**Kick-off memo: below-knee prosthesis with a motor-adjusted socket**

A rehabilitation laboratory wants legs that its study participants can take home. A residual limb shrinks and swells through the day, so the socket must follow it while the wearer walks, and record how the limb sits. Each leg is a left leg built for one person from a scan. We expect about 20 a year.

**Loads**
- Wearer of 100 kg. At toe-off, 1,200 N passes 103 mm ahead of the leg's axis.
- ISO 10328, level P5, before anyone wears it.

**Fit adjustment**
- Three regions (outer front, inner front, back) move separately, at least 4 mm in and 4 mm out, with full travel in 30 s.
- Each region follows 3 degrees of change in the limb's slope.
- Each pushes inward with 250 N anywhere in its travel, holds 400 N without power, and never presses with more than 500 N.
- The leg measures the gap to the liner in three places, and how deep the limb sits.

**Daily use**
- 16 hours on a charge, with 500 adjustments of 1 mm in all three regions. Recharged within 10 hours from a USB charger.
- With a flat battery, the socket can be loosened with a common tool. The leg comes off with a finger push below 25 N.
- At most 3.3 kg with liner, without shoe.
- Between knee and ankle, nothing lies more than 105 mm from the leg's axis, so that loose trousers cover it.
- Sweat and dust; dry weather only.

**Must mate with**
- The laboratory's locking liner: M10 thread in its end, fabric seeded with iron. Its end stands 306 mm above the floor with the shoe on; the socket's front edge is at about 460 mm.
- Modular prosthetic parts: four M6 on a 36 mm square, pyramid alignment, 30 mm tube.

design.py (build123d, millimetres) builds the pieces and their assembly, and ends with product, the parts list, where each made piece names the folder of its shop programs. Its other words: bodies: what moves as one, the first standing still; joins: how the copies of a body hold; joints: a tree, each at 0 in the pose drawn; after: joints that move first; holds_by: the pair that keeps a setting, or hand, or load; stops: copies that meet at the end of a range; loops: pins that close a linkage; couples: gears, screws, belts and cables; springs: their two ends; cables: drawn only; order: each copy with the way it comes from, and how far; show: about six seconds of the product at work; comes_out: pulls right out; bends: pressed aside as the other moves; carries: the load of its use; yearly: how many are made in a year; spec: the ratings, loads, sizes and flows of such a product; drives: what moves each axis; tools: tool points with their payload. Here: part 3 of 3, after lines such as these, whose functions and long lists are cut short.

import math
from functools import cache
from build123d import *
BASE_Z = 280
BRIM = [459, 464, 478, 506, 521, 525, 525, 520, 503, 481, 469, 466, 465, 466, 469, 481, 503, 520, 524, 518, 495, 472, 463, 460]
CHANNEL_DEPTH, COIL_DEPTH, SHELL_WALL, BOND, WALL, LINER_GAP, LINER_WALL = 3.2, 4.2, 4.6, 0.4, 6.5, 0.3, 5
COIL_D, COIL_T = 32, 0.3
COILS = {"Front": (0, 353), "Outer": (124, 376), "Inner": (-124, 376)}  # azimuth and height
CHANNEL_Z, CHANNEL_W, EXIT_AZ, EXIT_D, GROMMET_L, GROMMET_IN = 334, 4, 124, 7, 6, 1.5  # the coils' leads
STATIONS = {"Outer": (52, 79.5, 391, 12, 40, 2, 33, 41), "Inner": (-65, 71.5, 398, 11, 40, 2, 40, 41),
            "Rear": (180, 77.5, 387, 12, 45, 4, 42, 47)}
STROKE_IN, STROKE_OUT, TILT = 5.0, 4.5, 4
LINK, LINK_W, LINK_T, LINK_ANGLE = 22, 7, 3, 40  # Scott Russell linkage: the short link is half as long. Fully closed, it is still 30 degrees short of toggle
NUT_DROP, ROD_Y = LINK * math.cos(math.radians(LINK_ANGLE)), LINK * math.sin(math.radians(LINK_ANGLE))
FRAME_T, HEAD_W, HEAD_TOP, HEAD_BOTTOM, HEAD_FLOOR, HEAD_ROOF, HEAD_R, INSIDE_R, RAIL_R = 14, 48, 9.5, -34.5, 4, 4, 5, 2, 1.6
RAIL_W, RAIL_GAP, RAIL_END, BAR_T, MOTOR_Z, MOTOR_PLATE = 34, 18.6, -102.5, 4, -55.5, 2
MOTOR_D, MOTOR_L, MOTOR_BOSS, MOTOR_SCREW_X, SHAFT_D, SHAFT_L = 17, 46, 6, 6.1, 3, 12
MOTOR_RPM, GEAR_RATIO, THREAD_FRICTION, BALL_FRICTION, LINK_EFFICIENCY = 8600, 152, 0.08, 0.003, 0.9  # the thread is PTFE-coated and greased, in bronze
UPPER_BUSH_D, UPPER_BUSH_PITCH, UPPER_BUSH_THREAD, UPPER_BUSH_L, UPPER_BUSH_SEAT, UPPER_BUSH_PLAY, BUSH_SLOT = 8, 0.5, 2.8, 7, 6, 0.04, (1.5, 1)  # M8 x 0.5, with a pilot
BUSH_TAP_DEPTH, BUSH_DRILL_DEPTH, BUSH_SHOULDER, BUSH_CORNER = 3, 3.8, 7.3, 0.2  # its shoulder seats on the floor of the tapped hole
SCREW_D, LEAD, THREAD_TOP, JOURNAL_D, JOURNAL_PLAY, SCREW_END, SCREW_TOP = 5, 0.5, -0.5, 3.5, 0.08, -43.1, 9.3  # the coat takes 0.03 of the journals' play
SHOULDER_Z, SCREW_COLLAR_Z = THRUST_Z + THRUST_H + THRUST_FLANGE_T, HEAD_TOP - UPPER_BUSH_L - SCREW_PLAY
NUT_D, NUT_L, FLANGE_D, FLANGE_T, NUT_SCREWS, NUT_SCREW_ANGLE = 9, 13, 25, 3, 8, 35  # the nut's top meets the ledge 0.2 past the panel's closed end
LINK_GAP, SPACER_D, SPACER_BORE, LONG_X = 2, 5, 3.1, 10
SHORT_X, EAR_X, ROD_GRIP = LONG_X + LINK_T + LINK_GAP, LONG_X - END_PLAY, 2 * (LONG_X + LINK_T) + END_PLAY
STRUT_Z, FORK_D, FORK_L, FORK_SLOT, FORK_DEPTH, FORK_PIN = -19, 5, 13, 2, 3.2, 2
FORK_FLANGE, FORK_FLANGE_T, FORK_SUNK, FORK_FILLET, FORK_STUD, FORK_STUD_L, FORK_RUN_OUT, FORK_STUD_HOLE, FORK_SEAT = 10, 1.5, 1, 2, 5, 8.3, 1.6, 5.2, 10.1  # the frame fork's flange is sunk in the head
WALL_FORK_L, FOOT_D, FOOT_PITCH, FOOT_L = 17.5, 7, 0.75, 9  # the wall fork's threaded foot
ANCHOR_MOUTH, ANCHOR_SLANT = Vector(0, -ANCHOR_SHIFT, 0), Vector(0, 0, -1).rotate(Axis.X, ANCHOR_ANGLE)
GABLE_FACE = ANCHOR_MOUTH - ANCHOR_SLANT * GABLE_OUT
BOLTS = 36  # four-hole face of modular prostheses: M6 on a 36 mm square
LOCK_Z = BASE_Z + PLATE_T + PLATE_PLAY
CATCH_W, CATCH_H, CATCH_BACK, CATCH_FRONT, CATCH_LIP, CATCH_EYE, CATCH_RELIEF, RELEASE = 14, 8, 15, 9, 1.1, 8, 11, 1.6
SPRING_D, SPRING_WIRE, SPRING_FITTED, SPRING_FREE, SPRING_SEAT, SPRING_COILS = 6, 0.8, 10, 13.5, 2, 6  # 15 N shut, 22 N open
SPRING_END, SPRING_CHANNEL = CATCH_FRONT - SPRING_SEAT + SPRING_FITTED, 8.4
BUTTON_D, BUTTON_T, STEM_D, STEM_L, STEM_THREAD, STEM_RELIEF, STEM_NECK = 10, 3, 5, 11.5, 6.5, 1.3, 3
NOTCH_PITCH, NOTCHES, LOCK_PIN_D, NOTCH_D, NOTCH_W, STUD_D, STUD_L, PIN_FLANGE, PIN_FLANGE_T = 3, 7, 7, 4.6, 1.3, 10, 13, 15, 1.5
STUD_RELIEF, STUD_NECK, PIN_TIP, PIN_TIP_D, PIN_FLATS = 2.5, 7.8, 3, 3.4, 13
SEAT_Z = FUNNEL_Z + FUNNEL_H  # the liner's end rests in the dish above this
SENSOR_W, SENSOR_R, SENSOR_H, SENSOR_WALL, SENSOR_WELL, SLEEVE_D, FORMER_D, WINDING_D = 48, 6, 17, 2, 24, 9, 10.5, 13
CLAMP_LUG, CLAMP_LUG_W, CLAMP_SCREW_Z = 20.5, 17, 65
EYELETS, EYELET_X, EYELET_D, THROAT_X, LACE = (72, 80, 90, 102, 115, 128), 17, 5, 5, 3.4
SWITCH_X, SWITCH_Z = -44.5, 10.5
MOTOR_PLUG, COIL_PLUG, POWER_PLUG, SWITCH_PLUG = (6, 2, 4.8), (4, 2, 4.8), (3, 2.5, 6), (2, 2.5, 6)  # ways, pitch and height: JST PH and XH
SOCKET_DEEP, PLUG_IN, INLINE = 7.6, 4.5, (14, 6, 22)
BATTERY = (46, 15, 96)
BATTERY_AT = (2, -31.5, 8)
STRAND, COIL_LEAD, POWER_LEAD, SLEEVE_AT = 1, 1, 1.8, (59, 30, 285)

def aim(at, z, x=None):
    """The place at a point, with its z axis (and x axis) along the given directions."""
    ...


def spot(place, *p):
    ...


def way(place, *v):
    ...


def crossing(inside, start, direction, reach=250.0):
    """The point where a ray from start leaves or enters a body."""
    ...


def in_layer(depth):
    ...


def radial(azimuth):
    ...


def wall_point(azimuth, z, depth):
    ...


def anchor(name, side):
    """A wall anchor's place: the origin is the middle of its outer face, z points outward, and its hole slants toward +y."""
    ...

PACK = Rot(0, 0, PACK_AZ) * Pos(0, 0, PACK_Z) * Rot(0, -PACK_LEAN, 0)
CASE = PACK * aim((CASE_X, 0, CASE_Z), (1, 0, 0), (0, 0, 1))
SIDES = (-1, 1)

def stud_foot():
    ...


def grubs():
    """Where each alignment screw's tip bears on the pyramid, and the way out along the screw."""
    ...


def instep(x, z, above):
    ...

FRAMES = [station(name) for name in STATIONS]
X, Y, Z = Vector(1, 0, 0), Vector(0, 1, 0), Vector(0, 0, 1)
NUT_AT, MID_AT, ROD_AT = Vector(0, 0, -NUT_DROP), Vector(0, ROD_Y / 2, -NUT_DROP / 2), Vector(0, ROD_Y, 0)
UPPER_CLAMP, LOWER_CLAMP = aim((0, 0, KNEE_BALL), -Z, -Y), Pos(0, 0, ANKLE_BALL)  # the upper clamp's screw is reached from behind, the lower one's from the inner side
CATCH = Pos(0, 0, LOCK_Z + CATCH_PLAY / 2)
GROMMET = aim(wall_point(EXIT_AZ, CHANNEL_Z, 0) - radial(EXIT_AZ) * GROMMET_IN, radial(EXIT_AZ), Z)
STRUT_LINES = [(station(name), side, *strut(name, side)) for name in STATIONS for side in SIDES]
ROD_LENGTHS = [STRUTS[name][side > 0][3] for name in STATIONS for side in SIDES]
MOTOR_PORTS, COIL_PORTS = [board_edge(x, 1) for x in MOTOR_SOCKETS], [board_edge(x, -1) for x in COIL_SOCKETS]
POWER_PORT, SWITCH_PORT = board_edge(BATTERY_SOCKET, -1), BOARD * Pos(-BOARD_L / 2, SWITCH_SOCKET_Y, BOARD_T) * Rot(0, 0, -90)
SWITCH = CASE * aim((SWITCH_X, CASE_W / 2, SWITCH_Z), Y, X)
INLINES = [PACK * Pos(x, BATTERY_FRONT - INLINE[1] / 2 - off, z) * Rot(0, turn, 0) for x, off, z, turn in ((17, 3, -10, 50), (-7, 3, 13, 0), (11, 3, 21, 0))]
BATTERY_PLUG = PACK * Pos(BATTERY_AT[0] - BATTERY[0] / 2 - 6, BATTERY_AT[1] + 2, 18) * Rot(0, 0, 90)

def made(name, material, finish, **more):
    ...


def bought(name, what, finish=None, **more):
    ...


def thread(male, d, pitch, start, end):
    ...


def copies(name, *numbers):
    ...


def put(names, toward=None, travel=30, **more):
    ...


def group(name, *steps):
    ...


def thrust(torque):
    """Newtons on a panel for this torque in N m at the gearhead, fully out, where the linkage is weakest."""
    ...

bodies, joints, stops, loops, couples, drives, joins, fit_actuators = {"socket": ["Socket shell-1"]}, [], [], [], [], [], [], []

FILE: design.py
for k, name in enumerate(STATIONS):
    frame, n, panel_copy = FRAMES[k], name.lower(), f"{name} panel-1"
    one = lambda piece, j=0, count=1: f"{piece}-{k * count + j + 1}"
    pair = lambda piece, j=0, count=2: [one(piece, j, count), one(piece, j + 1, count)]
    go = lambda *v: way(frame, *v)
    bodies |= {
        f"{n} panel": [panel_copy, one("Panel bracket"), one("Tilt rod"), one("Spacer"), *pair("Tilt stop"), one("E-clip", 4, 5)],
        f"{n} screw": [one("Leadscrew"), one("Coupling"), *pair("Coupling screw"), one("Gearmotor shaft"), one("Thrust collar"), one("Shaft washer")],
        f"{n} nut": [one("Lead nut"), one("Nut block"), *pair("Nut screw"), *pair("Nut pin")]}
    joints += [
        {"name": f"{n} panel", "type": "turn-slide", "on": "socket", "moves": f"{n} panel", "at": spot(frame, *ROD_AT), "axis": go(0, 1, 0), "about": go(1, 0, 0),
         "range": {"slide": [-STROKE_OUT, STROKE_IN], "turn": [-TILT, TILT]}, "holds_by": "load"},
        {"name": f"{n} screw", "type": "hinge", "on": "socket", "moves": f"{n} screw", "at": spot(frame, 0, 0, 0), "axis": go(0, 0, -1)},
        {"name": f"{n} nut", "type": "slide", "on": "socket", "moves": f"{n} nut", "at": spot(frame, *NUT_AT), "axis": go(0, 0, 1)}]
    for j, side in enumerate(SIDES):
        long, short, long_x, short_x = f"{n} long link {j + 1}", f"{n} short link {j + 1}", X * side * (LONG_X + LINK_T / 2), X * side * (SHORT_X + LINK_T / 2)
        bodies |= {long: [one("Long link", j, 2), one("Link pin", j, 2), one("E-clip", 2 + j, 5)], short: [one("Short link", j, 2)]}
        joints += [{"name": long, "type": "hinge", "on": f"{n} nut", "moves": long, "at": spot(frame, *NUT_AT + long_x), "axis": go(-1, 0, 0)},
                   {"name": short, "type": "hinge", "on": "socket", "moves": short, "at": spot(frame, *short_x), "axis": go(1, 0, 0)}]
        loops += [{"between": [long, short], "at": spot(frame, *MID_AT + short_x), "axis": go(1, 0, 0)}, {"between": [long, f"{n} panel"], "at": spot(frame, *ROD_AT + long_x), "axis": go(1, 0, 0)}]
    stops += [{"joint": f"{n} panel.turn", "at": at, "between": [one("Tilt stop", 0, 2), one("Frame head")]} for at in (-TILT, TILT)]
    couples.append({"follows": f"{n} screw", "drive": f"{n} nut", "ratio": 360 / LEAD, "between": [one("Leadscrew"), one("Lead nut")]})
    # The ratings are those of the open end, where the linkage is weakest (gain 0.49; 0.84 flush, 1.77 closed); the speed is a flush panel's. The screw locks itself (lead 1.9 degrees, friction 5.3).
    # The drivers' limit falls as the linkage gains, so that a panel pushes 450 N at the most: 0.47 A open, 0.29 A flush, 0.13 A closed. Unless the controller raises it, it is 0.13 A, as for homing (120 N on the ledge).
    drives.append({"joint": f"{n} panel.slide", "by": [one("Gearmotor"), one("Gearmotor shaft")], "rated": thrust(0.2), "peak": thrust(0.3), "speed": round(MOTOR_RPM / GEAR_RATIO / 60 * LEAD * NUT_DROP / ROD_Y, 2)})
    joins += [[panel_copy, one("Panel bracket"), "glue"], [one("Post anchor"), "Socket shell-1", "press"],  # a knurled insert, set hot
              [one("Foot post"), "Socket shell-1", "glue"],  # bedded in epoxy, so that the pad's lip takes its 500 N of shear
              [one("Lower bush"), one("Rail frame"), "press"], *[[stop, one("Panel bracket"), "glue"] for stop in pair("Tilt stop")]]
    linkage, hang, struts = [], [], []
    for j, side in enumerate(SIDES):
        _, _, low, high, seat, along, out, pins = STRUT_LINES[2 * k + j]
        lower_fork, upper_fork, eyes, knuckles = one("Frame fork", j, 2), one("Wall fork", j, 2), pair("Strut eye", 2 * j, 4), pair("Knuckle pin", 2 * j, 4)
        length = ROD_LENGTHS[2 * k + j]
        strut_rod = f"{'Short' if length == 16 else 'Long'} strut rod-{ROD_LENGTHS[:2 * k + j + 1].count(length)}"
        joins += [[one("Pivot pin", j, 2), one("Frame head"), "press"], [one("Link pin", j, 2), one("Long link", j, 2), "press"], [one("Nut pin", j, 2), one("Nut block"), "press"],
                  [one("E-clip", j, 5), one("Pivot pin", j, 2), "snap"], [one("E-clip", 2 + j, 5), one("Link pin", j, 2), "snap"],
                  [one("Wall anchor", j, 2), "Socket shell-1", "glue"],
                  [knuckles[0], lower_fork, "press"], [knuckles[1], upper_fork, "press"]]
        linkage += [group(f"{n} links {j + 1}", put(one("Long link", j, 2)), put(one("Link pin", j, 2), go(-side, 0, 0), 12),
                          put(one("Short link", j, 2), go(side, 0, 0), 8), put(one("E-clip", 2 + j, 5), go(0, -1, 0), 12)),
                    put(f"@{n} links {j + 1}", go(side, 0, 0), 15), put(one("Nut pin", j, 2), go(side, 0, 0), 16)]
        hang += [put(one("Pivot pin", j, 2), go(side, 0, 0), 13), put(one("E-clip", j, 5), go(0, -1, 0), 15)]
        struts += [put(upper_fork, go(*-out), 12),
                   group(f"{n} strut {j + 1}", put(strut_rod), put(eyes[0], go(*-along), 8), put(eyes[1], go(*along), 8)),
                   put(f"@{n} strut {j + 1}", path=[go(*along.cross(pins) * 6.5 * side), go(0, -60, 0)]), put(knuckles[0], go(*-pins), 12), put(knuckles[1], go(*pins), 12)]
    joins.append([one("E-clip", 4, 5), one("Tilt rod"), "snap"])
    fit_actuators += [
        group(f"{n} actuator",
              put(one("Rail frame")),
              group(f"{n} motor", put([one("Gearmotor"), one("Gearmotor shaft")]), put(one("Coupling"), go(0, 0, 1), 10), put(one("Coupling screw", 0, 2), go(0, -1, 0), 10)),
              put(f"@{n} motor", go(0, 1, 0), 20), put(pair("Motor screw"), go(0, 0, 1), 26), put(one("Lower bush"), go(0, 0, 1), 10),
              put([one("Thrust bearing"), one("Shaft washer")], go(0, 0, 1), 10), put(one("Thrust collar"), go(0, 0, 1), 10),
              put(one("Frame head"), go(0, 0, 1), 15), put(pair("Frame screw"), go(0, 0, 1), 52),
              *[step for j, side in enumerate(SIDES) for step in (put(one("Frame fork", j, 2), go(side, 0, 0), 12), put(one("Fork nut", j, 2), path=[go(-side * 8, 0, 0), go(0, -20, 0)]))],
              group(f"{n} linkage", put(one("Nut block")), put(one("Lead nut"), go(0, 0, -1), 15), put(pair("Nut screw"), go(0, 0, -1), 12), *linkage),
              put(f"@{n} linkage", go(0, 1, 0), 25), *hang, put(one("Leadscrew"), go(0, 0, 1), 55), put(one("Upper bush"), go(0, 0, 1), 10), put(one("Coupling screw", 1, 2), go(0, -1, 0), 10),
              group(f"{n} panel", put(panel_copy), put(one("Panel bracket"), go(0, -1, 0), 10), put(pair("Tilt stop"), go(0, -1, 0), 10), put(one("Spacer"), go(0, -1, 0), 20)),
              put(f"@{n} panel", go(0, 1, 0), 20), put(one("Tilt rod"), go(-1, 0, 0), 50), put(one("E-clip", 4, 5), go(0, 0, -1), 5),
              put(pair("Cover nut"), go(0, 1, 0), 9)),
        put(one("Foot post"), go(0, -1, 0), 20), put(one("Post screw"), go(0, -1, 0), 20), put(f"@{n} actuator", go(0, -1, 0), 50),
        put([one("Rail collar", j, 4) for j in range(4)], go(0, -1, 0), 10), put([one("Rail screw", j, 4) for j in range(4)], go(0, -1, 0), 25), *struts,
        put(one("Actuator cover"), go(0, -1, 0), 25), put(pair("Cover screw"), go(0, -1, 0), 20)]

MOTOR = "DC motor 6 V 2.6 W, coreless, 17 mm, with 152:1 gearhead and 4096-line encoder"
FOOT_UNIT, SHOE_UNIT = "low-profile carbon prosthetic foot, size 28 left, with pyramid and foam shell, 125 kg", "laced walking shoe, size 46 left"
CARBON, WINE, BLACK, BRIGHT, ALUMINIUM = "#24201f plastic", "#8a2846 plastic", "black anodised", "stainless steel", "aluminium"
BEARING_UNIT = "thrust ball bearing F6-12M, 6 x 12 x 4.5, static rating 1580 N"
CLAMP_UNIT = "30 mm tube clamp adapter with pyramid receiver, titanium, 125 kg"
CLAMP_FACTS = dict(material="titanium grade 2", grams=78, threads=[*[thread(False, 8, 1.25, tip + out * 5, tip + out * 13) for tip, out in grubs()],
                                                                    thread(False, 5, 0.8, (0.75, CLAMP_LUG, CLAMP_SCREW_Z), (CLAMP_LUG_W / 2, CLAMP_LUG, CLAMP_SCREW_Z))])
STRUT_STEEL = "alloy steel 42CrMo4"  # bar and strip as sold, quenched and tempered to 900 MPa yield
WEARER, PANEL_LOAD = 1000, 400  # newtons: 100 kg, and 100 kPa on a panel in stance
TOE_OFF, TOE_LEVER = 1200, 103  # newtons at each step, and how far ahead of the pylon they pass through the socket's neck
panel_faces = [tuple(crossing(in_layer(WALL), spot(frame, *ROD_AT), way(frame, *Y), 30)) for frame in FRAMES]  # where the limb presses
OUT, BACK = way(CASE, 0, 0, 1), way(PACK, 0, 1, 0)


def lead(d, finish, points, first=None, last=None):
    """A cable through points on the socket's body, leaving and arriving in the given directions."""
    points = [Vector(p) for p in points]
    legs = [(b - a).normalized() for a, b in zip(points, points[1:])]
    ways = [Vector(first or legs[0]), *[a + b for a, b in zip(legs, legs[1:])], Vector(last or legs[-1])]
    return {"d": d, "finish": finish, "through": [["socket", tuple(p), tuple(w.normalized())] for p, w in zip(points, ways)]}


def ribbon(*stops):
    """Six cores side by side. A stop is a place whose x lies across the ribbon; at the first and the last, z points along it."""
    return [lead(STRAND, "#f0e9da plastic", [spot(p, (core - 2.5) * STRAND, 0, 0) for p in stops], way(stops[0], *Z), way(stops[-1], *Z)) for core in range(6)]


def pack(x, y, z, across=X):
    return PACK * aim((x, y, z), Vector(across).cross(Vector(1, 2, 3)), across)


def plug_end(port, across=X):
    return port * aim(-Y * PLUG_IN, Y, across)


def inline_end(k, end, across=X):
    return INLINES[k] * aim(Z * end * INLINE[2] / 2, -Z, across)


def coil_lead(k, name, side):
    """One of a wall coil's two leads: down its channel, round the ring channel, out through the grommet and the sleeve, to its plug."""
    azimuth, z = COILS[name]
    turn, depth, apart = (EXIT_AZ - azimuth + 180) % 360 - 180, (CHANNEL_DEPTH + SHELL_WALL + BOND) / 2, 0.55 * COIL_LEAD * side
    beside, over, spread = radial(azimuth + 90) * apart, Z * apart * (1 if turn > 0 else -1), radial(120 * k + 30 * side) * 1.05
    down = [wall_point(azimuth, h, depth) + beside for h in range(int(z - COIL_D / 2 + 2), CHANNEL_Z + 5, -9)]
    down.append(wall_point(azimuth, CHANNEL_Z + 3, depth) + beside)
    ring_way = [wall_point(azimuth + turn * s / 24, CHANNEL_Z, depth) + over for s in range(1, 24)] if turn else []
    through = [spot(GROMMET * Rot(0, 0, (0 if not turn else 120 if turn > 0 else -120) + 30 * side), 1.05, 0, h) for h in (-0.5, GROMMET_L / 2, GROMMET_L + 1)]
    sleeve, end = Vector(SLEEVE_AT) + spread, plug_end(COIL_PORTS[k]) * Pos(2 * apart, 0, 0)
    outside = [*through, Vector(53, 33, 322) + spread, *[sleeve + Z * h for h in (16, 10, -10, -16)], Vector(spot(PACK, 54, 40, 76)) + spread, spot(end, 0, 6, -14) if k == 0 else spot(end, -9, 3, -14), spot(end, 0, 0, 0)]
    return lead(COIL_LEAD, WINE, down + ring_way + outside, None, way(end, *Z))

def pin_coil_lead(side):
    x, z, end = 0.55 * COIL_LEAD * side, BASE_Z - 2, plug_end(COIL_PORTS[3]) * Pos(COIL_LEAD * side, 0, 0)
    return lead(COIL_LEAD, WINE, [(x, WINDING_D / 2, z), (x, SENSOR_W / 2 - 2, z), (x, SENSOR_W / 2 + 2, z), (14 + x, 36, z - 7), spot(PACK, 38 + x, 46, 44), spot(end, -7, -1, -12), spot(end, 0, 0, 0)], Y, way(end, *Z))


tails = [frame * aim((0, 0, MOTOR_Z - MOTOR_L), -Z, X) for frame in FRAMES]
battery_top, lace_top = BATTERY_AT[2] + BATTERY[2] / 2, EYELETS[-1]
# Supply: the battery gives 3.7 V (3.4 at the cut-off), 7 A at most, through its yellow connector and the power plug to the board's 4 A fuse; its thermistor has the plug's third pin.
# The stop switch, on the switch plug, cuts everything but the charger. USB charges the battery at 1 A, in about 8 hours; a TVS array at its socket guards the data lines.
# The 6.0 V synchronous boost converter (2 A) supplies the three motor drivers, each of which holds its motor to the limit that their reference sets, 0.13 to 0.47 A (the peak torque): 2.9 A from an empty battery in all.
# A 3.3 V regulator (0.1 A) feeds controller, oscillator, converters, card and radio, and the encoders through a load switch.
# Each gearmotor's six-core ribbon (motor pair, 3.3 V, ground, encoder A and B) runs through an inline connector to its motor plug, driver and counter.
# No lead crosses the line of an alignment or clamp screw.
# Each wall coil and the pin coil has two twin leads (coil, thermistor) to its coil plug, for the inductance and analogue converters. There are no brakes.
cables = [
    *ribbon(tails[0], pack(39, -46, 86, (1, 0.5, 0)), pack(52, -47, 52, (1, 0.3, 0.4)), pack(57, -47, 30, (1, 0, -0.1)), pack(46, -45, 9, (0.7, 0, -1)), inline_end(0, 1)),
    *ribbon(inline_end(0, -1), pack(5, -50, -22, (1, 0, -1.2)), pack(13, -57, -21, (1, 0, -1.2)), pack(33, -55, -7, (0.5, 0, -1)), pack(42, -44, -2, -Z), plug_end(MOTOR_PORTS[2])),
    *ribbon(tails[1], pack(-41, -3, 100, (0.3, -1, 0)), pack(-32, 13, 83, (0, -0.7, -0.7)), pack(-22, 24, 62, (-0.7, -0.4, -0.6)), pack(-8, 28, 50, (-0.3, 0, -1)), pack(12, 25, 48, -Z), pack(26, 10, 48, -Z),
            pack(27.5, -14, 48, -Z), pack(27.5, -36, 50, -Z), pack(18, -43, 52, -Z), pack(1, -43, 48, (0.7, 0, -1)), pack(-6, -44, 35), inline_end(1, 1)),
    *ribbon(inline_end(1, -1), pack(-6, -48, -7), pack(-3, -56, -2, (1, 0, -0.3)), pack(20, -57, 21, (1, 0, -1)), pack(38, -46, 31, (0.2, 0, -1)), plug_end(MOTOR_PORTS[0])),
    *ribbon(tails[2], pack(24, 49, 90, (-1, 0, 0)), pack(28, 37, 64, (-1, 0.3, -0.5)), pack(30, 18, 50, -Z), pack(30.5, -14, 48, -Z), pack(30.5, -37, 48, -Z), pack(24, -47, 46, (0.2, 0, -1)), pack(14, -47, 41, (1, 0, -0.7)), inline_end(2, 1)),
    *ribbon(inline_end(2, -1), pack(11, -50, 1), pack(18, -57, 2, (1, 0, -0.7)), pack(35, -50, 14, (0.4, 0, -1)), plug_end(MOTOR_PORTS[1])),
    *[coil_lead(k, name, side) for k, name in enumerate(COILS) for side in SIDES], *[pin_coil_lead(side) for side in SIDES],
    *[lead(POWER_LEAD, colour, [spot(PACK, *p) for p in path] + [spot(BATTERY_PLUG, 2.5 * side, 0, 10)], way(PACK, -0.5, 0, 1), way(PACK, *-Z)) for colour, side, path in (
        ("red plastic", -1, [(10, -36, battery_top), (-4, -38, 62), (-22, -37, 61), (-29, -34, 50)]), ("black plastic", 1, [(-12, -28, battery_top), (-21, -27, 65), (-30, -27, 57), (-28, -27, 42)]))],
    *[lead(POWER_LEAD, colour, [spot(BATTERY_PLUG, 2.5 * side, 0, -10), spot(PACK, -29.5, -19 + 1.5 * side, -3 + 1.5 * side), spot(PACK, -29, 4, -1 + 1.3 * side), spot(PACK, -12, 30, 2 + 1.3 * side), spot(PACK, 30, 46, 2 + 1.3 * side),
                                spot(plug_end(POWER_PORT), POWER_PLUG[1] * (side - 1) / 2, 0, 0)], way(PACK, *-Z), way(plug_end(POWER_PORT), *Z)) for colour, side in (("red plastic", -1), ("black plastic", 1))],
    lead(STRAND, "black plastic", [spot(PACK, *p) for p in ((-15, -26, battery_top), (-20, -22, 61), (-27, -17, 52), (-33, -9, 30), (-30, 8, 11), (-11, 32, 6), (30, 49, 5))] + [spot(plug_end(POWER_PORT), POWER_PLUG[1], 0, 0)],
         way(PACK, -0.5, 0, 1), way(plug_end(POWER_PORT), *Z)),
    *[lead(POWER_LEAD, "red plastic", [spot(SWITCH, 3.5 * side, 0, -17.1), spot(CASE, SWITCH_X - 2 + 2.5 * side, -4, SWITCH_Z), spot(plug_end(SWITCH_PORT), -1.25 * side, 0, 0)], way(CASE, *-Y), way(CASE, *X)) for side in SIDES],
    # The shoe's lace and its loop
    *[lead(LACE, "black fabric", [instep(side * EYELET_X, low, 3.6), instep(0, (low + high) / 2, 6 + 1.5 * side), instep(-side * EYELET_X, high, 3.6)]) for low, high in zip(EYELETS, EYELETS[1:]) for side in SIDES],
    lead(LACE, "black fabric", [instep(EYELET_X, EYELETS[0], 3.2), instep(0, EYELETS[0], 3.2), instep(-EYELET_X, EYELETS[0], 3.2)]),
    lead(LACE, "black fabric", [instep(0, lace_top, 7), (-24, -74, 133), (-50, -86, 122), (-64, -95, 102), (-53, -95, 96), (-36, -85, 115), instep(-6, lace_top - 4, 8)]),
    lead(LACE, "black fabric", [instep(0, lace_top, 7), (28, -64, 136), (46, -52, 124), (50, -52, 104)])]

product = {
    "name": "Below-knee prosthesis with a motor-adjusted socket",
    "yearly": 20,
    "pieces": {
        **made("Socket shell", "PA12", CARBON), **made("Socket lining", "PA12", "#b9ae9c plastic"),
        **made("Outer panel", "PA12", CARBON), **made("Inner panel", "PA12", CARBON), **made("Rear panel", "PA12", CARBON),
        **{f"{name} coil": {"bought": "flexible inductive sensing coil 32 mm, 3.3 V, with tank capacitor, 10k thermistor and lead", "finish": "copper", "grams": 1} for name in COILS},
        **bought("Liner", "silicone locking liner with iron-seeded fabric and M10 umbrella", "#e4d9d2 plastic", material="silicone", grams=370, threads=[thread(False, STUD_D, 1.5, Z * (SEAT_Z + 0.1), Z * (SEAT_Z + STUD_L + 1.5))]),
        **made("Locking pin", "stainless steel 303", BRIGHT, threads=[thread(True, STUD_D, 1.5, Z * STUD_L, Z * STUD_RELIEF)]),
        **bought("Post anchor", "INSERT M4x8"), **made("Foot post", "aluminium 6061-T6", BLACK), **bought("Post screw", "ISO10642 M4x12"),
        **made("Frame head", "aluminium 7075-T6", BLACK, threads=[thread(False, UPPER_BUSH_D, UPPER_BUSH_PITCH, Z * HEAD_TOP, Z * (HEAD_TOP - BUSH_TAP_DEPTH))]),
        **made("Rail frame", "aluminium 7075-T6", BLACK), **bought("Frame screw", "ISO7380 M3x10", "zinc steel"),
        **bought("Gearmotor", MOTOR, "#9c9c9e paint", grams=36, threads=[thread(False, 1.6, 0.35, (side * MOTOR_SCREW_X, 0, 0), (side * MOTOR_SCREW_X, 0, -4)) for side in SIDES]),
        **bought("Gearmotor shaft", MOTOR, BRIGHT, grams=1), **bought("Motor screw", "ISO4762 M1.6x5", BRIGHT),
        **made("Coupling", "stainless steel 303", BRIGHT), **bought("Coupling screw", "ISO4026 M2.5x3"),
        **made("Leadscrew", "stainless steel 420", "#45484a ptfe", threads=[thread(True, SCREW_D, LEAD, Z * SHOULDER_Z, Z * THREAD_TOP)]),  # bar as sold, quenched and tempered to 600 MPa yield
        **made("Upper bush", "phosphor bronze", "bronze", threads=[thread(True, UPPER_BUSH_D, UPPER_BUSH_PITCH, Z * (HEAD_TOP - UPPER_BUSH_THREAD), Z * HEAD_TOP)]),
        **made("Lower bush", "phosphor bronze", "bronze"), **made("Thrust collar", "stainless steel 303", BRIGHT),
        **bought("Thrust bearing", BEARING_UNIT, BRIGHT, grams=1.3), **bought("Shaft washer", BEARING_UNIT, BRIGHT, grams=0.8),
        **made("Lead nut", "phosphor bronze", "bronze", threads=[thread(False, SCREW_D, LEAD, Z * NUT_L, Z * -FLANGE_T)]),
        **made("Nut block", "aluminium 7075-T6", ALUMINIUM), **bought("Nut screw", "ISO7380 M2.5x8", BRIGHT), **made("Nut pin", "stainless steel 420", BRIGHT),
        **made("Long link", STRUT_STEEL, "nickel"), **made("Short link", STRUT_STEEL, "nickel"), **made("Tilt stop", STRUT_STEEL, "nickel"),
        **made("Pivot pin", "stainless steel 420", BRIGHT), **made("Link pin", "stainless steel 420", BRIGHT),
        **made("Tilt rod", "stainless steel 420", BRIGHT), **made("Spacer", "phosphor bronze", "bronze"), **bought("E-clip", "DIN6799 2.3"),
        **made("Panel bracket", "aluminium 7075-T6", ALUMINIUM), **made("Rail collar", "brass C360", "brass"), **bought("Rail screw", "ISO4762 M3x20", BRIGHT),
        **made("Frame fork", STRUT_STEEL, "nickel", threads=[thread(True, FORK_STUD, 0.8, Z * stud_foot()[-1][1], Z * (-FORK_L - FORK_SUNK - FORK_RUN_OUT))]), **bought("Fork nut", "ISO4032 M5", BRIGHT),
        **made("Wall fork", STRUT_STEEL, "nickel", threads=[thread(True, FOOT_D, FOOT_PITCH, Z * -WALL_FORK_L, Z * (FOOT_L - WALL_FORK_L))]), **made("Strut eye", STRUT_STEEL, "nickel"),
        **made("Wall anchor", "aluminium 7075-T6", BLACK, threads=[thread(False, FOOT_D, FOOT_PITCH, GABLE_FACE, GABLE_FACE + ANCHOR_SLANT * FOOT_L)]),
        **bought("Short strut rod", "ROD M3x16", BRIGHT), **bought("Long strut rod", "ROD M3x20", BRIGHT),
        **bought("Knuckle pin", "slotted spring pin ISO 8752, 2 x 5", BRIGHT, material="stainless spring steel 301"), **made("Actuator cover", "resin", "clear"), **made("Cover nut", "brass C360", "brass"), **bought("Cover screw", "ISO10642 M3x16", BRIGHT),
        **made("Lock body", "aluminium 7075-T6", ALUMINIUM), **made("Lock catch", "stainless steel 303", BRIGHT, threads=[thread(False, 4, 0.7, (-CATCH_BACK, 0, CATCH_H / 2), (-RELEASE - CATCH_RELIEF / 2, 0, CATCH_H / 2))]),
        **made("Lock spring", "stainless steel 304", BRIGHT), **made("Release button", "aluminium 7075-T6", ALUMINIUM, threads=[thread(True, 4, 0.7, Z * -STEM_THREAD, Z * -STEM_RELIEF)]),
        **made("Lock funnel", "acetal (POM)", "white plastic"), **made("Catch plate", "acetal (POM)", "white plastic"),
        **made("Sensor housing", "PA12", "#8d867e plastic"), **made("Sensor sleeve", "aluminium 7075-T6", ALUMINIUM),
        **bought("Pin coil", "enamelled copper wire 30 AWG, 120 turns, with tank capacitor and 10k thermistor", "copper", material="copper", grams=4),
        **bought("Potting", "epoxy potting resin", "#c9b27c plastic", material="resin", grams=5),
        **bought("Pyramid adapter", "four-hole male pyramid adapter, anodised aluminium, 125 kg", "#b3261c anodised", material="aluminium 7075-T6", grams=78), **bought("Socket bolt", "ISO4762 M6x55"),
        **bought("Socket clamp", CLAMP_UNIT, "#a9a49c titanium", **CLAMP_FACTS), **bought("Ankle clamp", CLAMP_UNIT, "#1b1b1c paint", **CLAMP_FACTS),
        **bought("Alignment screw", "ISO4026 M8x12", "blackened steel"), **bought("Clamp screw", "ISO4762 M5x16"), **made("Pylon", "aluminium 7075-T6", BLACK),
        **bought("Foot pyramid", FOOT_UNIT, "#a9a49c titanium", material="titanium grade 2", grams=100), **bought("Foot keel", FOOT_UNIT, CARBON, grams=190),
        **bought("Foot shell", FOOT_UNIT, "#c9a283 plastic", material="foam", grams=220),
        **bought("Shoe sole", SHOE_UNIT, "#211d18 rubber", material="rubber", grams=290, prop=True), **bought("Shoe upper", SHOE_UNIT, "#38322a leather", material="leather", grams=170, prop=True),
        **made("Saddle", "PA12", "black plastic"), **made("Saddle cap", "PA12", "black plastic"), **bought("Saddle insert", "INSERT M3x5"), **bought("Saddle screw", "ISO4762 M3x12"),
        **made("Case", "PA12", "#dcdce4 plastic"), **made("Case lid", "PA12", "#dcdce4 plastic"), **bought("Case screw", "ISO7380 M3x6"), **bought("Case insert", "INSERT M2.5x4"),
        **made("Board", "FR4", "green"), **bought("Board screw", "ISO7380 M2.5x6"), **bought("Lid screw", "ISO7380 M2.5x8", BRIGHT),
        **bought("Motor socket", "JST PH side-entry socket, 6-way, 2 A", "white plastic", grams=0.6), **bought("Motor plug", "JST PH plug, 6-way, 2 A", "white plastic", grams=0.5),
        **bought("Coil socket", "JST PH side-entry socket, 4-way, 2 A", "white plastic", grams=0.4), **bought("Coil plug", "JST PH plug, 4-way, 2 A", "white plastic", grams=0.4),
        **bought("Power socket", "JST XH side-entry socket, 3-way, 3 A", "white plastic", grams=0.5), **bought("Power plug", "JST XH plug, 3-way, 3 A", "white plastic", grams=0.5),
        **bought("Switch socket", "JST XH side-entry socket, 2-way, 3 A", "white plastic", grams=0.4), **bought("Switch plug", "JST XH plug, 2-way, 3 A", "white plastic", grams=0.4),
        **bought("Stop switch", "SWITCH rocker", "#d8404a plastic"),
        **bought("Battery", "lithium-polymer battery 3.7 V 7200 mAh, 7 A, in a hard case, with protection circuit and thermistor", "black plastic", grams=135),
        **bought("Strap", "hook-and-loop strap 20 mm", "black fabric", material="fabric", grams=5),
        **bought("Inline connector", "latching inline plug and socket, 6-way, 3 A", "#efe6d2 plastic", grams=3), **bought("Lead grommet", "cable bush 7 x 6", "black rubber", material="rubber"), **bought("Lead sleeve", "adhesive-lined heat-shrink sleeve", "#efe6d2 plastic", grams=1), **bought("Battery connector", "XT30 plug and socket, 15 A", "#e0a91e plastic", material="PA6", grams=2),
    },
    "bodies": {**bodies, "catch": ["Lock catch-1", "Release button-1"], "liner": ["Liner-1", "Locking pin-1"]},
    "joins": [
        *joins, ["Socket lining-1", "Socket shell-1", "glue"], ["Socket lining-1", "Lock body-1", "glue"], *[[f"{name} coil-1", "Socket shell-1", "glue"] for name in COILS],
        ["Lock body-1", "Socket shell-1", "glue"], ["Lock funnel-1", "Lock body-1", "press"], ["Lead grommet-1", "Socket shell-1", "glue"],
        ["Pin coil-1", "Sensor housing-1", "tie"], ["Potting-1", "Sensor housing-1", "glue"],
        *[[f"Cover nut-{n}", f"Rail frame-{(n + 1) // 2}", "glue"] for n in range(1, 7)],
        *[[c, "Pylon-1", "clamp"] for c in ("Socket clamp-1", "Ankle clamp-1", "Saddle-1", "Saddle cap-1")],
        *[[c, "Saddle-1", "press"] for c in copies("Saddle insert", *range(1, 7))], *[[c, "Case-1", "press"] for c in copies("Case insert", *range(1, 9))],  # knurled, and set hot
        *[[f"{kind} socket-{n}", "Board-1", "solder"] for kind, count in (("Motor", 3), ("Coil", 4), ("Power", 1), ("Switch", 1)) for n in range(1, count + 1)],
        *[[f"{kind} plug-{n}", f"{kind} socket-{n}", "press"] for kind, count in (("Motor", 3), ("Coil", 4), ("Power", 1), ("Switch", 1)) for n in range(1, count + 1)],  # held by the socket's detent
        ["Stop switch-1", "Case-1", "snap"], ["Strap-1", "Case lid-1", "tie"], ["Strap-1", "Battery-1", "tie"]],
    "joints": [  # the two pyramids are aligned once by their screws, and the struts by half turns of an eye; all are taken as locked
        *joints,
        {"name": "release", "type": "slide", "on": "socket", "moves": "catch", "at": spot(CATCH, 0, 0, CATCH_H / 2), "axis": (1, 0, 0), "range": [0, RELEASE]},
        {"name": "doff", "type": "slide", "on": "socket", "moves": "liner", "at": (0, 0, LOCK_Z), "axis": (0, 0, 1), "range": [0, 220], "comes_out": True, "holds_by": ["Lock catch-1", "Locking pin-1"], "after": {"release": RELEASE}}],
    "stops": [*stops, *[{"joint": "release", "at": at, "between": ["Lock catch-1", "Lock body-1"]} for at in (0, RELEASE)]],
    "loops": loops,
    "couples": couples,
    "drives": drives,
    "springs": [{"copy": "Lock spring-1", "from": ["socket", spot(CATCH, SPRING_END, 0, CATCH_H / 2)], "to": ["catch", spot(CATCH, CATCH_FRONT - SPRING_SEAT, 0, CATCH_H / 2)]}],
    "bends": [["Liner-1", f"{name} panel-1"] for name in STATIONS],
    "cables": cables,
    # Medium threadlocker goes on the motor, nut, frame, rail, post and set screws, the upper bushes, the strut rods, the wall forks, the fork nuts, the button and the locking pin.
    # The socket bolts are drawn up while the lock's bed is wet: they close metal to metal on the sleeves, and the bed takes up the prints' scatter.
    # Each wall anchor is bedded in epoxy all round, and its pocket is filled flush behind it.
    # The coils' leads are bonded in their channels and tested before the lining goes in, and get their plugs afterwards. A bladder presses the lining home.
    # The thrust collar's flange is faced to leave its leadscrew 0.05 to 0.1 of end play. The coupling's upper screw is tightened last, with the leadscrew and the gearhead's shaft both pushed down.
    # Both forks of a strut swivel until it is pinned; then the fork nut is tightened.
    # Torques: upper bushes 1 N m, socket bolts 6 N m, clamp screws 10 N m, alignment screws 15 N m. Leadscrews and link pins are greased.
    "order": [
        put("Socket shell-1"),
        *[put(f"Post anchor-{k + 1}", way(frame, 0, -1, 0), 15) for k, frame in enumerate(FRAMES)],
        *[put(f"Wall anchor-{2 * k + j + 1}", way(anchor(name, side), *-Z), 15) for k, name in enumerate(STATIONS) for j, side in enumerate(SIDES)],
        group("lock", put("Lock body-1"), put("Lock funnel-1", Z, 10)), put("@lock", Z, 260),
        put("Lock catch-1", -Z, 15), put("Lock spring-1", path=[(0, 0, -12)]), put("Release button-1", -X, 25), put("Catch plate-1", -Z, 10),
        group("pin sensor", put("Sensor housing-1"), put("Pin coil-1", in_place="wound"), put("Potting-1", in_place="poured"), put(copies("Sensor sleeve", 1, 2, 3, 4), Z, 25)),
        put("@pin sensor", -Z, 20), put("Pyramid adapter-1", -Z, 20), put(copies("Socket bolt", 1, 2, 3, 4), -Z, 50),
        *[put(f"{name} coil-1", path=[tuple(radial(azimuth) * -20), (0, 0, 200)]) for name, (azimuth, z) in COILS.items()], put("Lead grommet-1", radial(EXIT_AZ), 12), put("Socket lining-1", Z, 240),
        *fit_actuators,
        group("pylon", put("Pylon-1"), put("Socket clamp-1", Z, 40), put("Clamp screw-1", Y, 20), put("Ankle clamp-1", -Z, 40), put("Clamp screw-2", -X, 20)),
        put("@pylon", -Z, 25), *[put(f"Alignment screw-{k + 1}", way(UPPER_CLAMP, *out), 15) for k, (tip, out) in enumerate(grubs())],
        put(["Foot pyramid-1", "Foot keel-1", "Foot shell-1"], -Z, 25), *[put(f"Alignment screw-{k + 5}", out, 15) for k, (tip, out) in enumerate(grubs())],
        put(["Shoe sole-1", "Shoe upper-1"], in_place="tied"),  # the shoe is pulled on over the foot, and laced
        group("saddle", put("Saddle-1"), put(copies("Saddle insert", 1, 2, 3, 4), BACK, 25), put(copies("Saddle insert", 5, 6), OUT, 10)),
        put("@saddle", way(PACK, 0, -1, 0), 45), put("Saddle cap-1", BACK, 30), put(copies("Saddle screw", 1, 2, 3, 4), BACK, 20),
        group("case", put("Case-1"), put(copies("Case insert", *range(1, 9)), OUT, 22), put("Stop switch-1", way(CASE, 0, 1, 0), 22)),
        put("@case", OUT, 20), put(copies("Case screw", 1, 2), OUT, 28),
        group("board", put("Board-1"), put([*copies("Motor socket", 1, 2, 3), *copies("Coil socket", 1, 2, 3, 4), "Power socket-1", "Switch socket-1"], OUT, 10)),
        put("@board", OUT, 20), put(copies("Board screw", 1, 2, 3, 4), OUT, 22), put("Switch plug-1", path=[way(CASE, -5, 0, 0), way(CASE, 0, 0, 20)]),
        put("Case lid-1", OUT, 15), put(copies("Lid screw", 1, 2, 3, 4), OUT, 22),
        put(copies("Motor plug", 1, 2, 3), way(CASE, 0, 1, 0), 15), put([*copies("Coil plug", 1, 2, 3, 4), "Power plug-1"], BACK, 15),
        put("Battery-1", way(PACK, 0, -1, 0), 25), put("Strap-1", in_place="wound"),
        put(copies("Inline connector", 1, 2, 3), way(PACK, 0, -1, 0), 20), put("Battery connector-1", way(PACK, -1, 0, 0), 20), put("Lead sleeve-1", X, 30),
        group("liner", put("Liner-1"), put("Locking pin-1", -Z, 15)), put("@liner", Z, 260, aside={c: (RELEASE, 0, 0) for c in ("Lock catch-1", "Release button-1")})],
    "show": [
        {"move": {f"{name.lower()} panel.slide": -STROKE_OUT for name in STATIONS}, "seconds": 1},
        {"move": {"release": RELEASE}, "seconds": 0.3}, {"move": {"doff": 120}, "seconds": 0.8}, {"move": {"doff": 0}, "seconds": 0.8}, {"move": {"release": 0}, "seconds": 0.2},
        {"move": {f"{name.lower()} panel.slide": STROKE_IN for name in STATIONS}, "seconds": 2},
        {"move": {f"{name.lower()} panel.slide": 0 for name in STATIONS}, "seconds": 1}],
    "carries": [{"on": [copy], "newtons": WEARER} for copy in ("Socket shell-1", "Lock funnel-1")],  # the wall takes most of the weight, the lock the rest; each is given all of it
    "tools": [{"on": f"{name} panel-1", "at": at, "payload_kg": PANEL_LOAD / 10} for name, at in zip(STATIONS, panel_faces)],
    "spec": {"grams": 2890, "volts": 3.7,
             "mates": [["Lock body-1", f"holes {BOLTS}"]],
             "loads": [*[{"on": f"{name} panel-1", "newtons": PANEL_LOAD, "way": way(frame, *-Y), "at": at} for name, frame, at in zip(STATIONS, FRAMES, panel_faces)],
                       {"on": "Socket shell-1", "newtons": TOE_OFF, "way": (0, 0, -1), "at": (0, -TOE_LEVER, BRIM[0])}]},
}
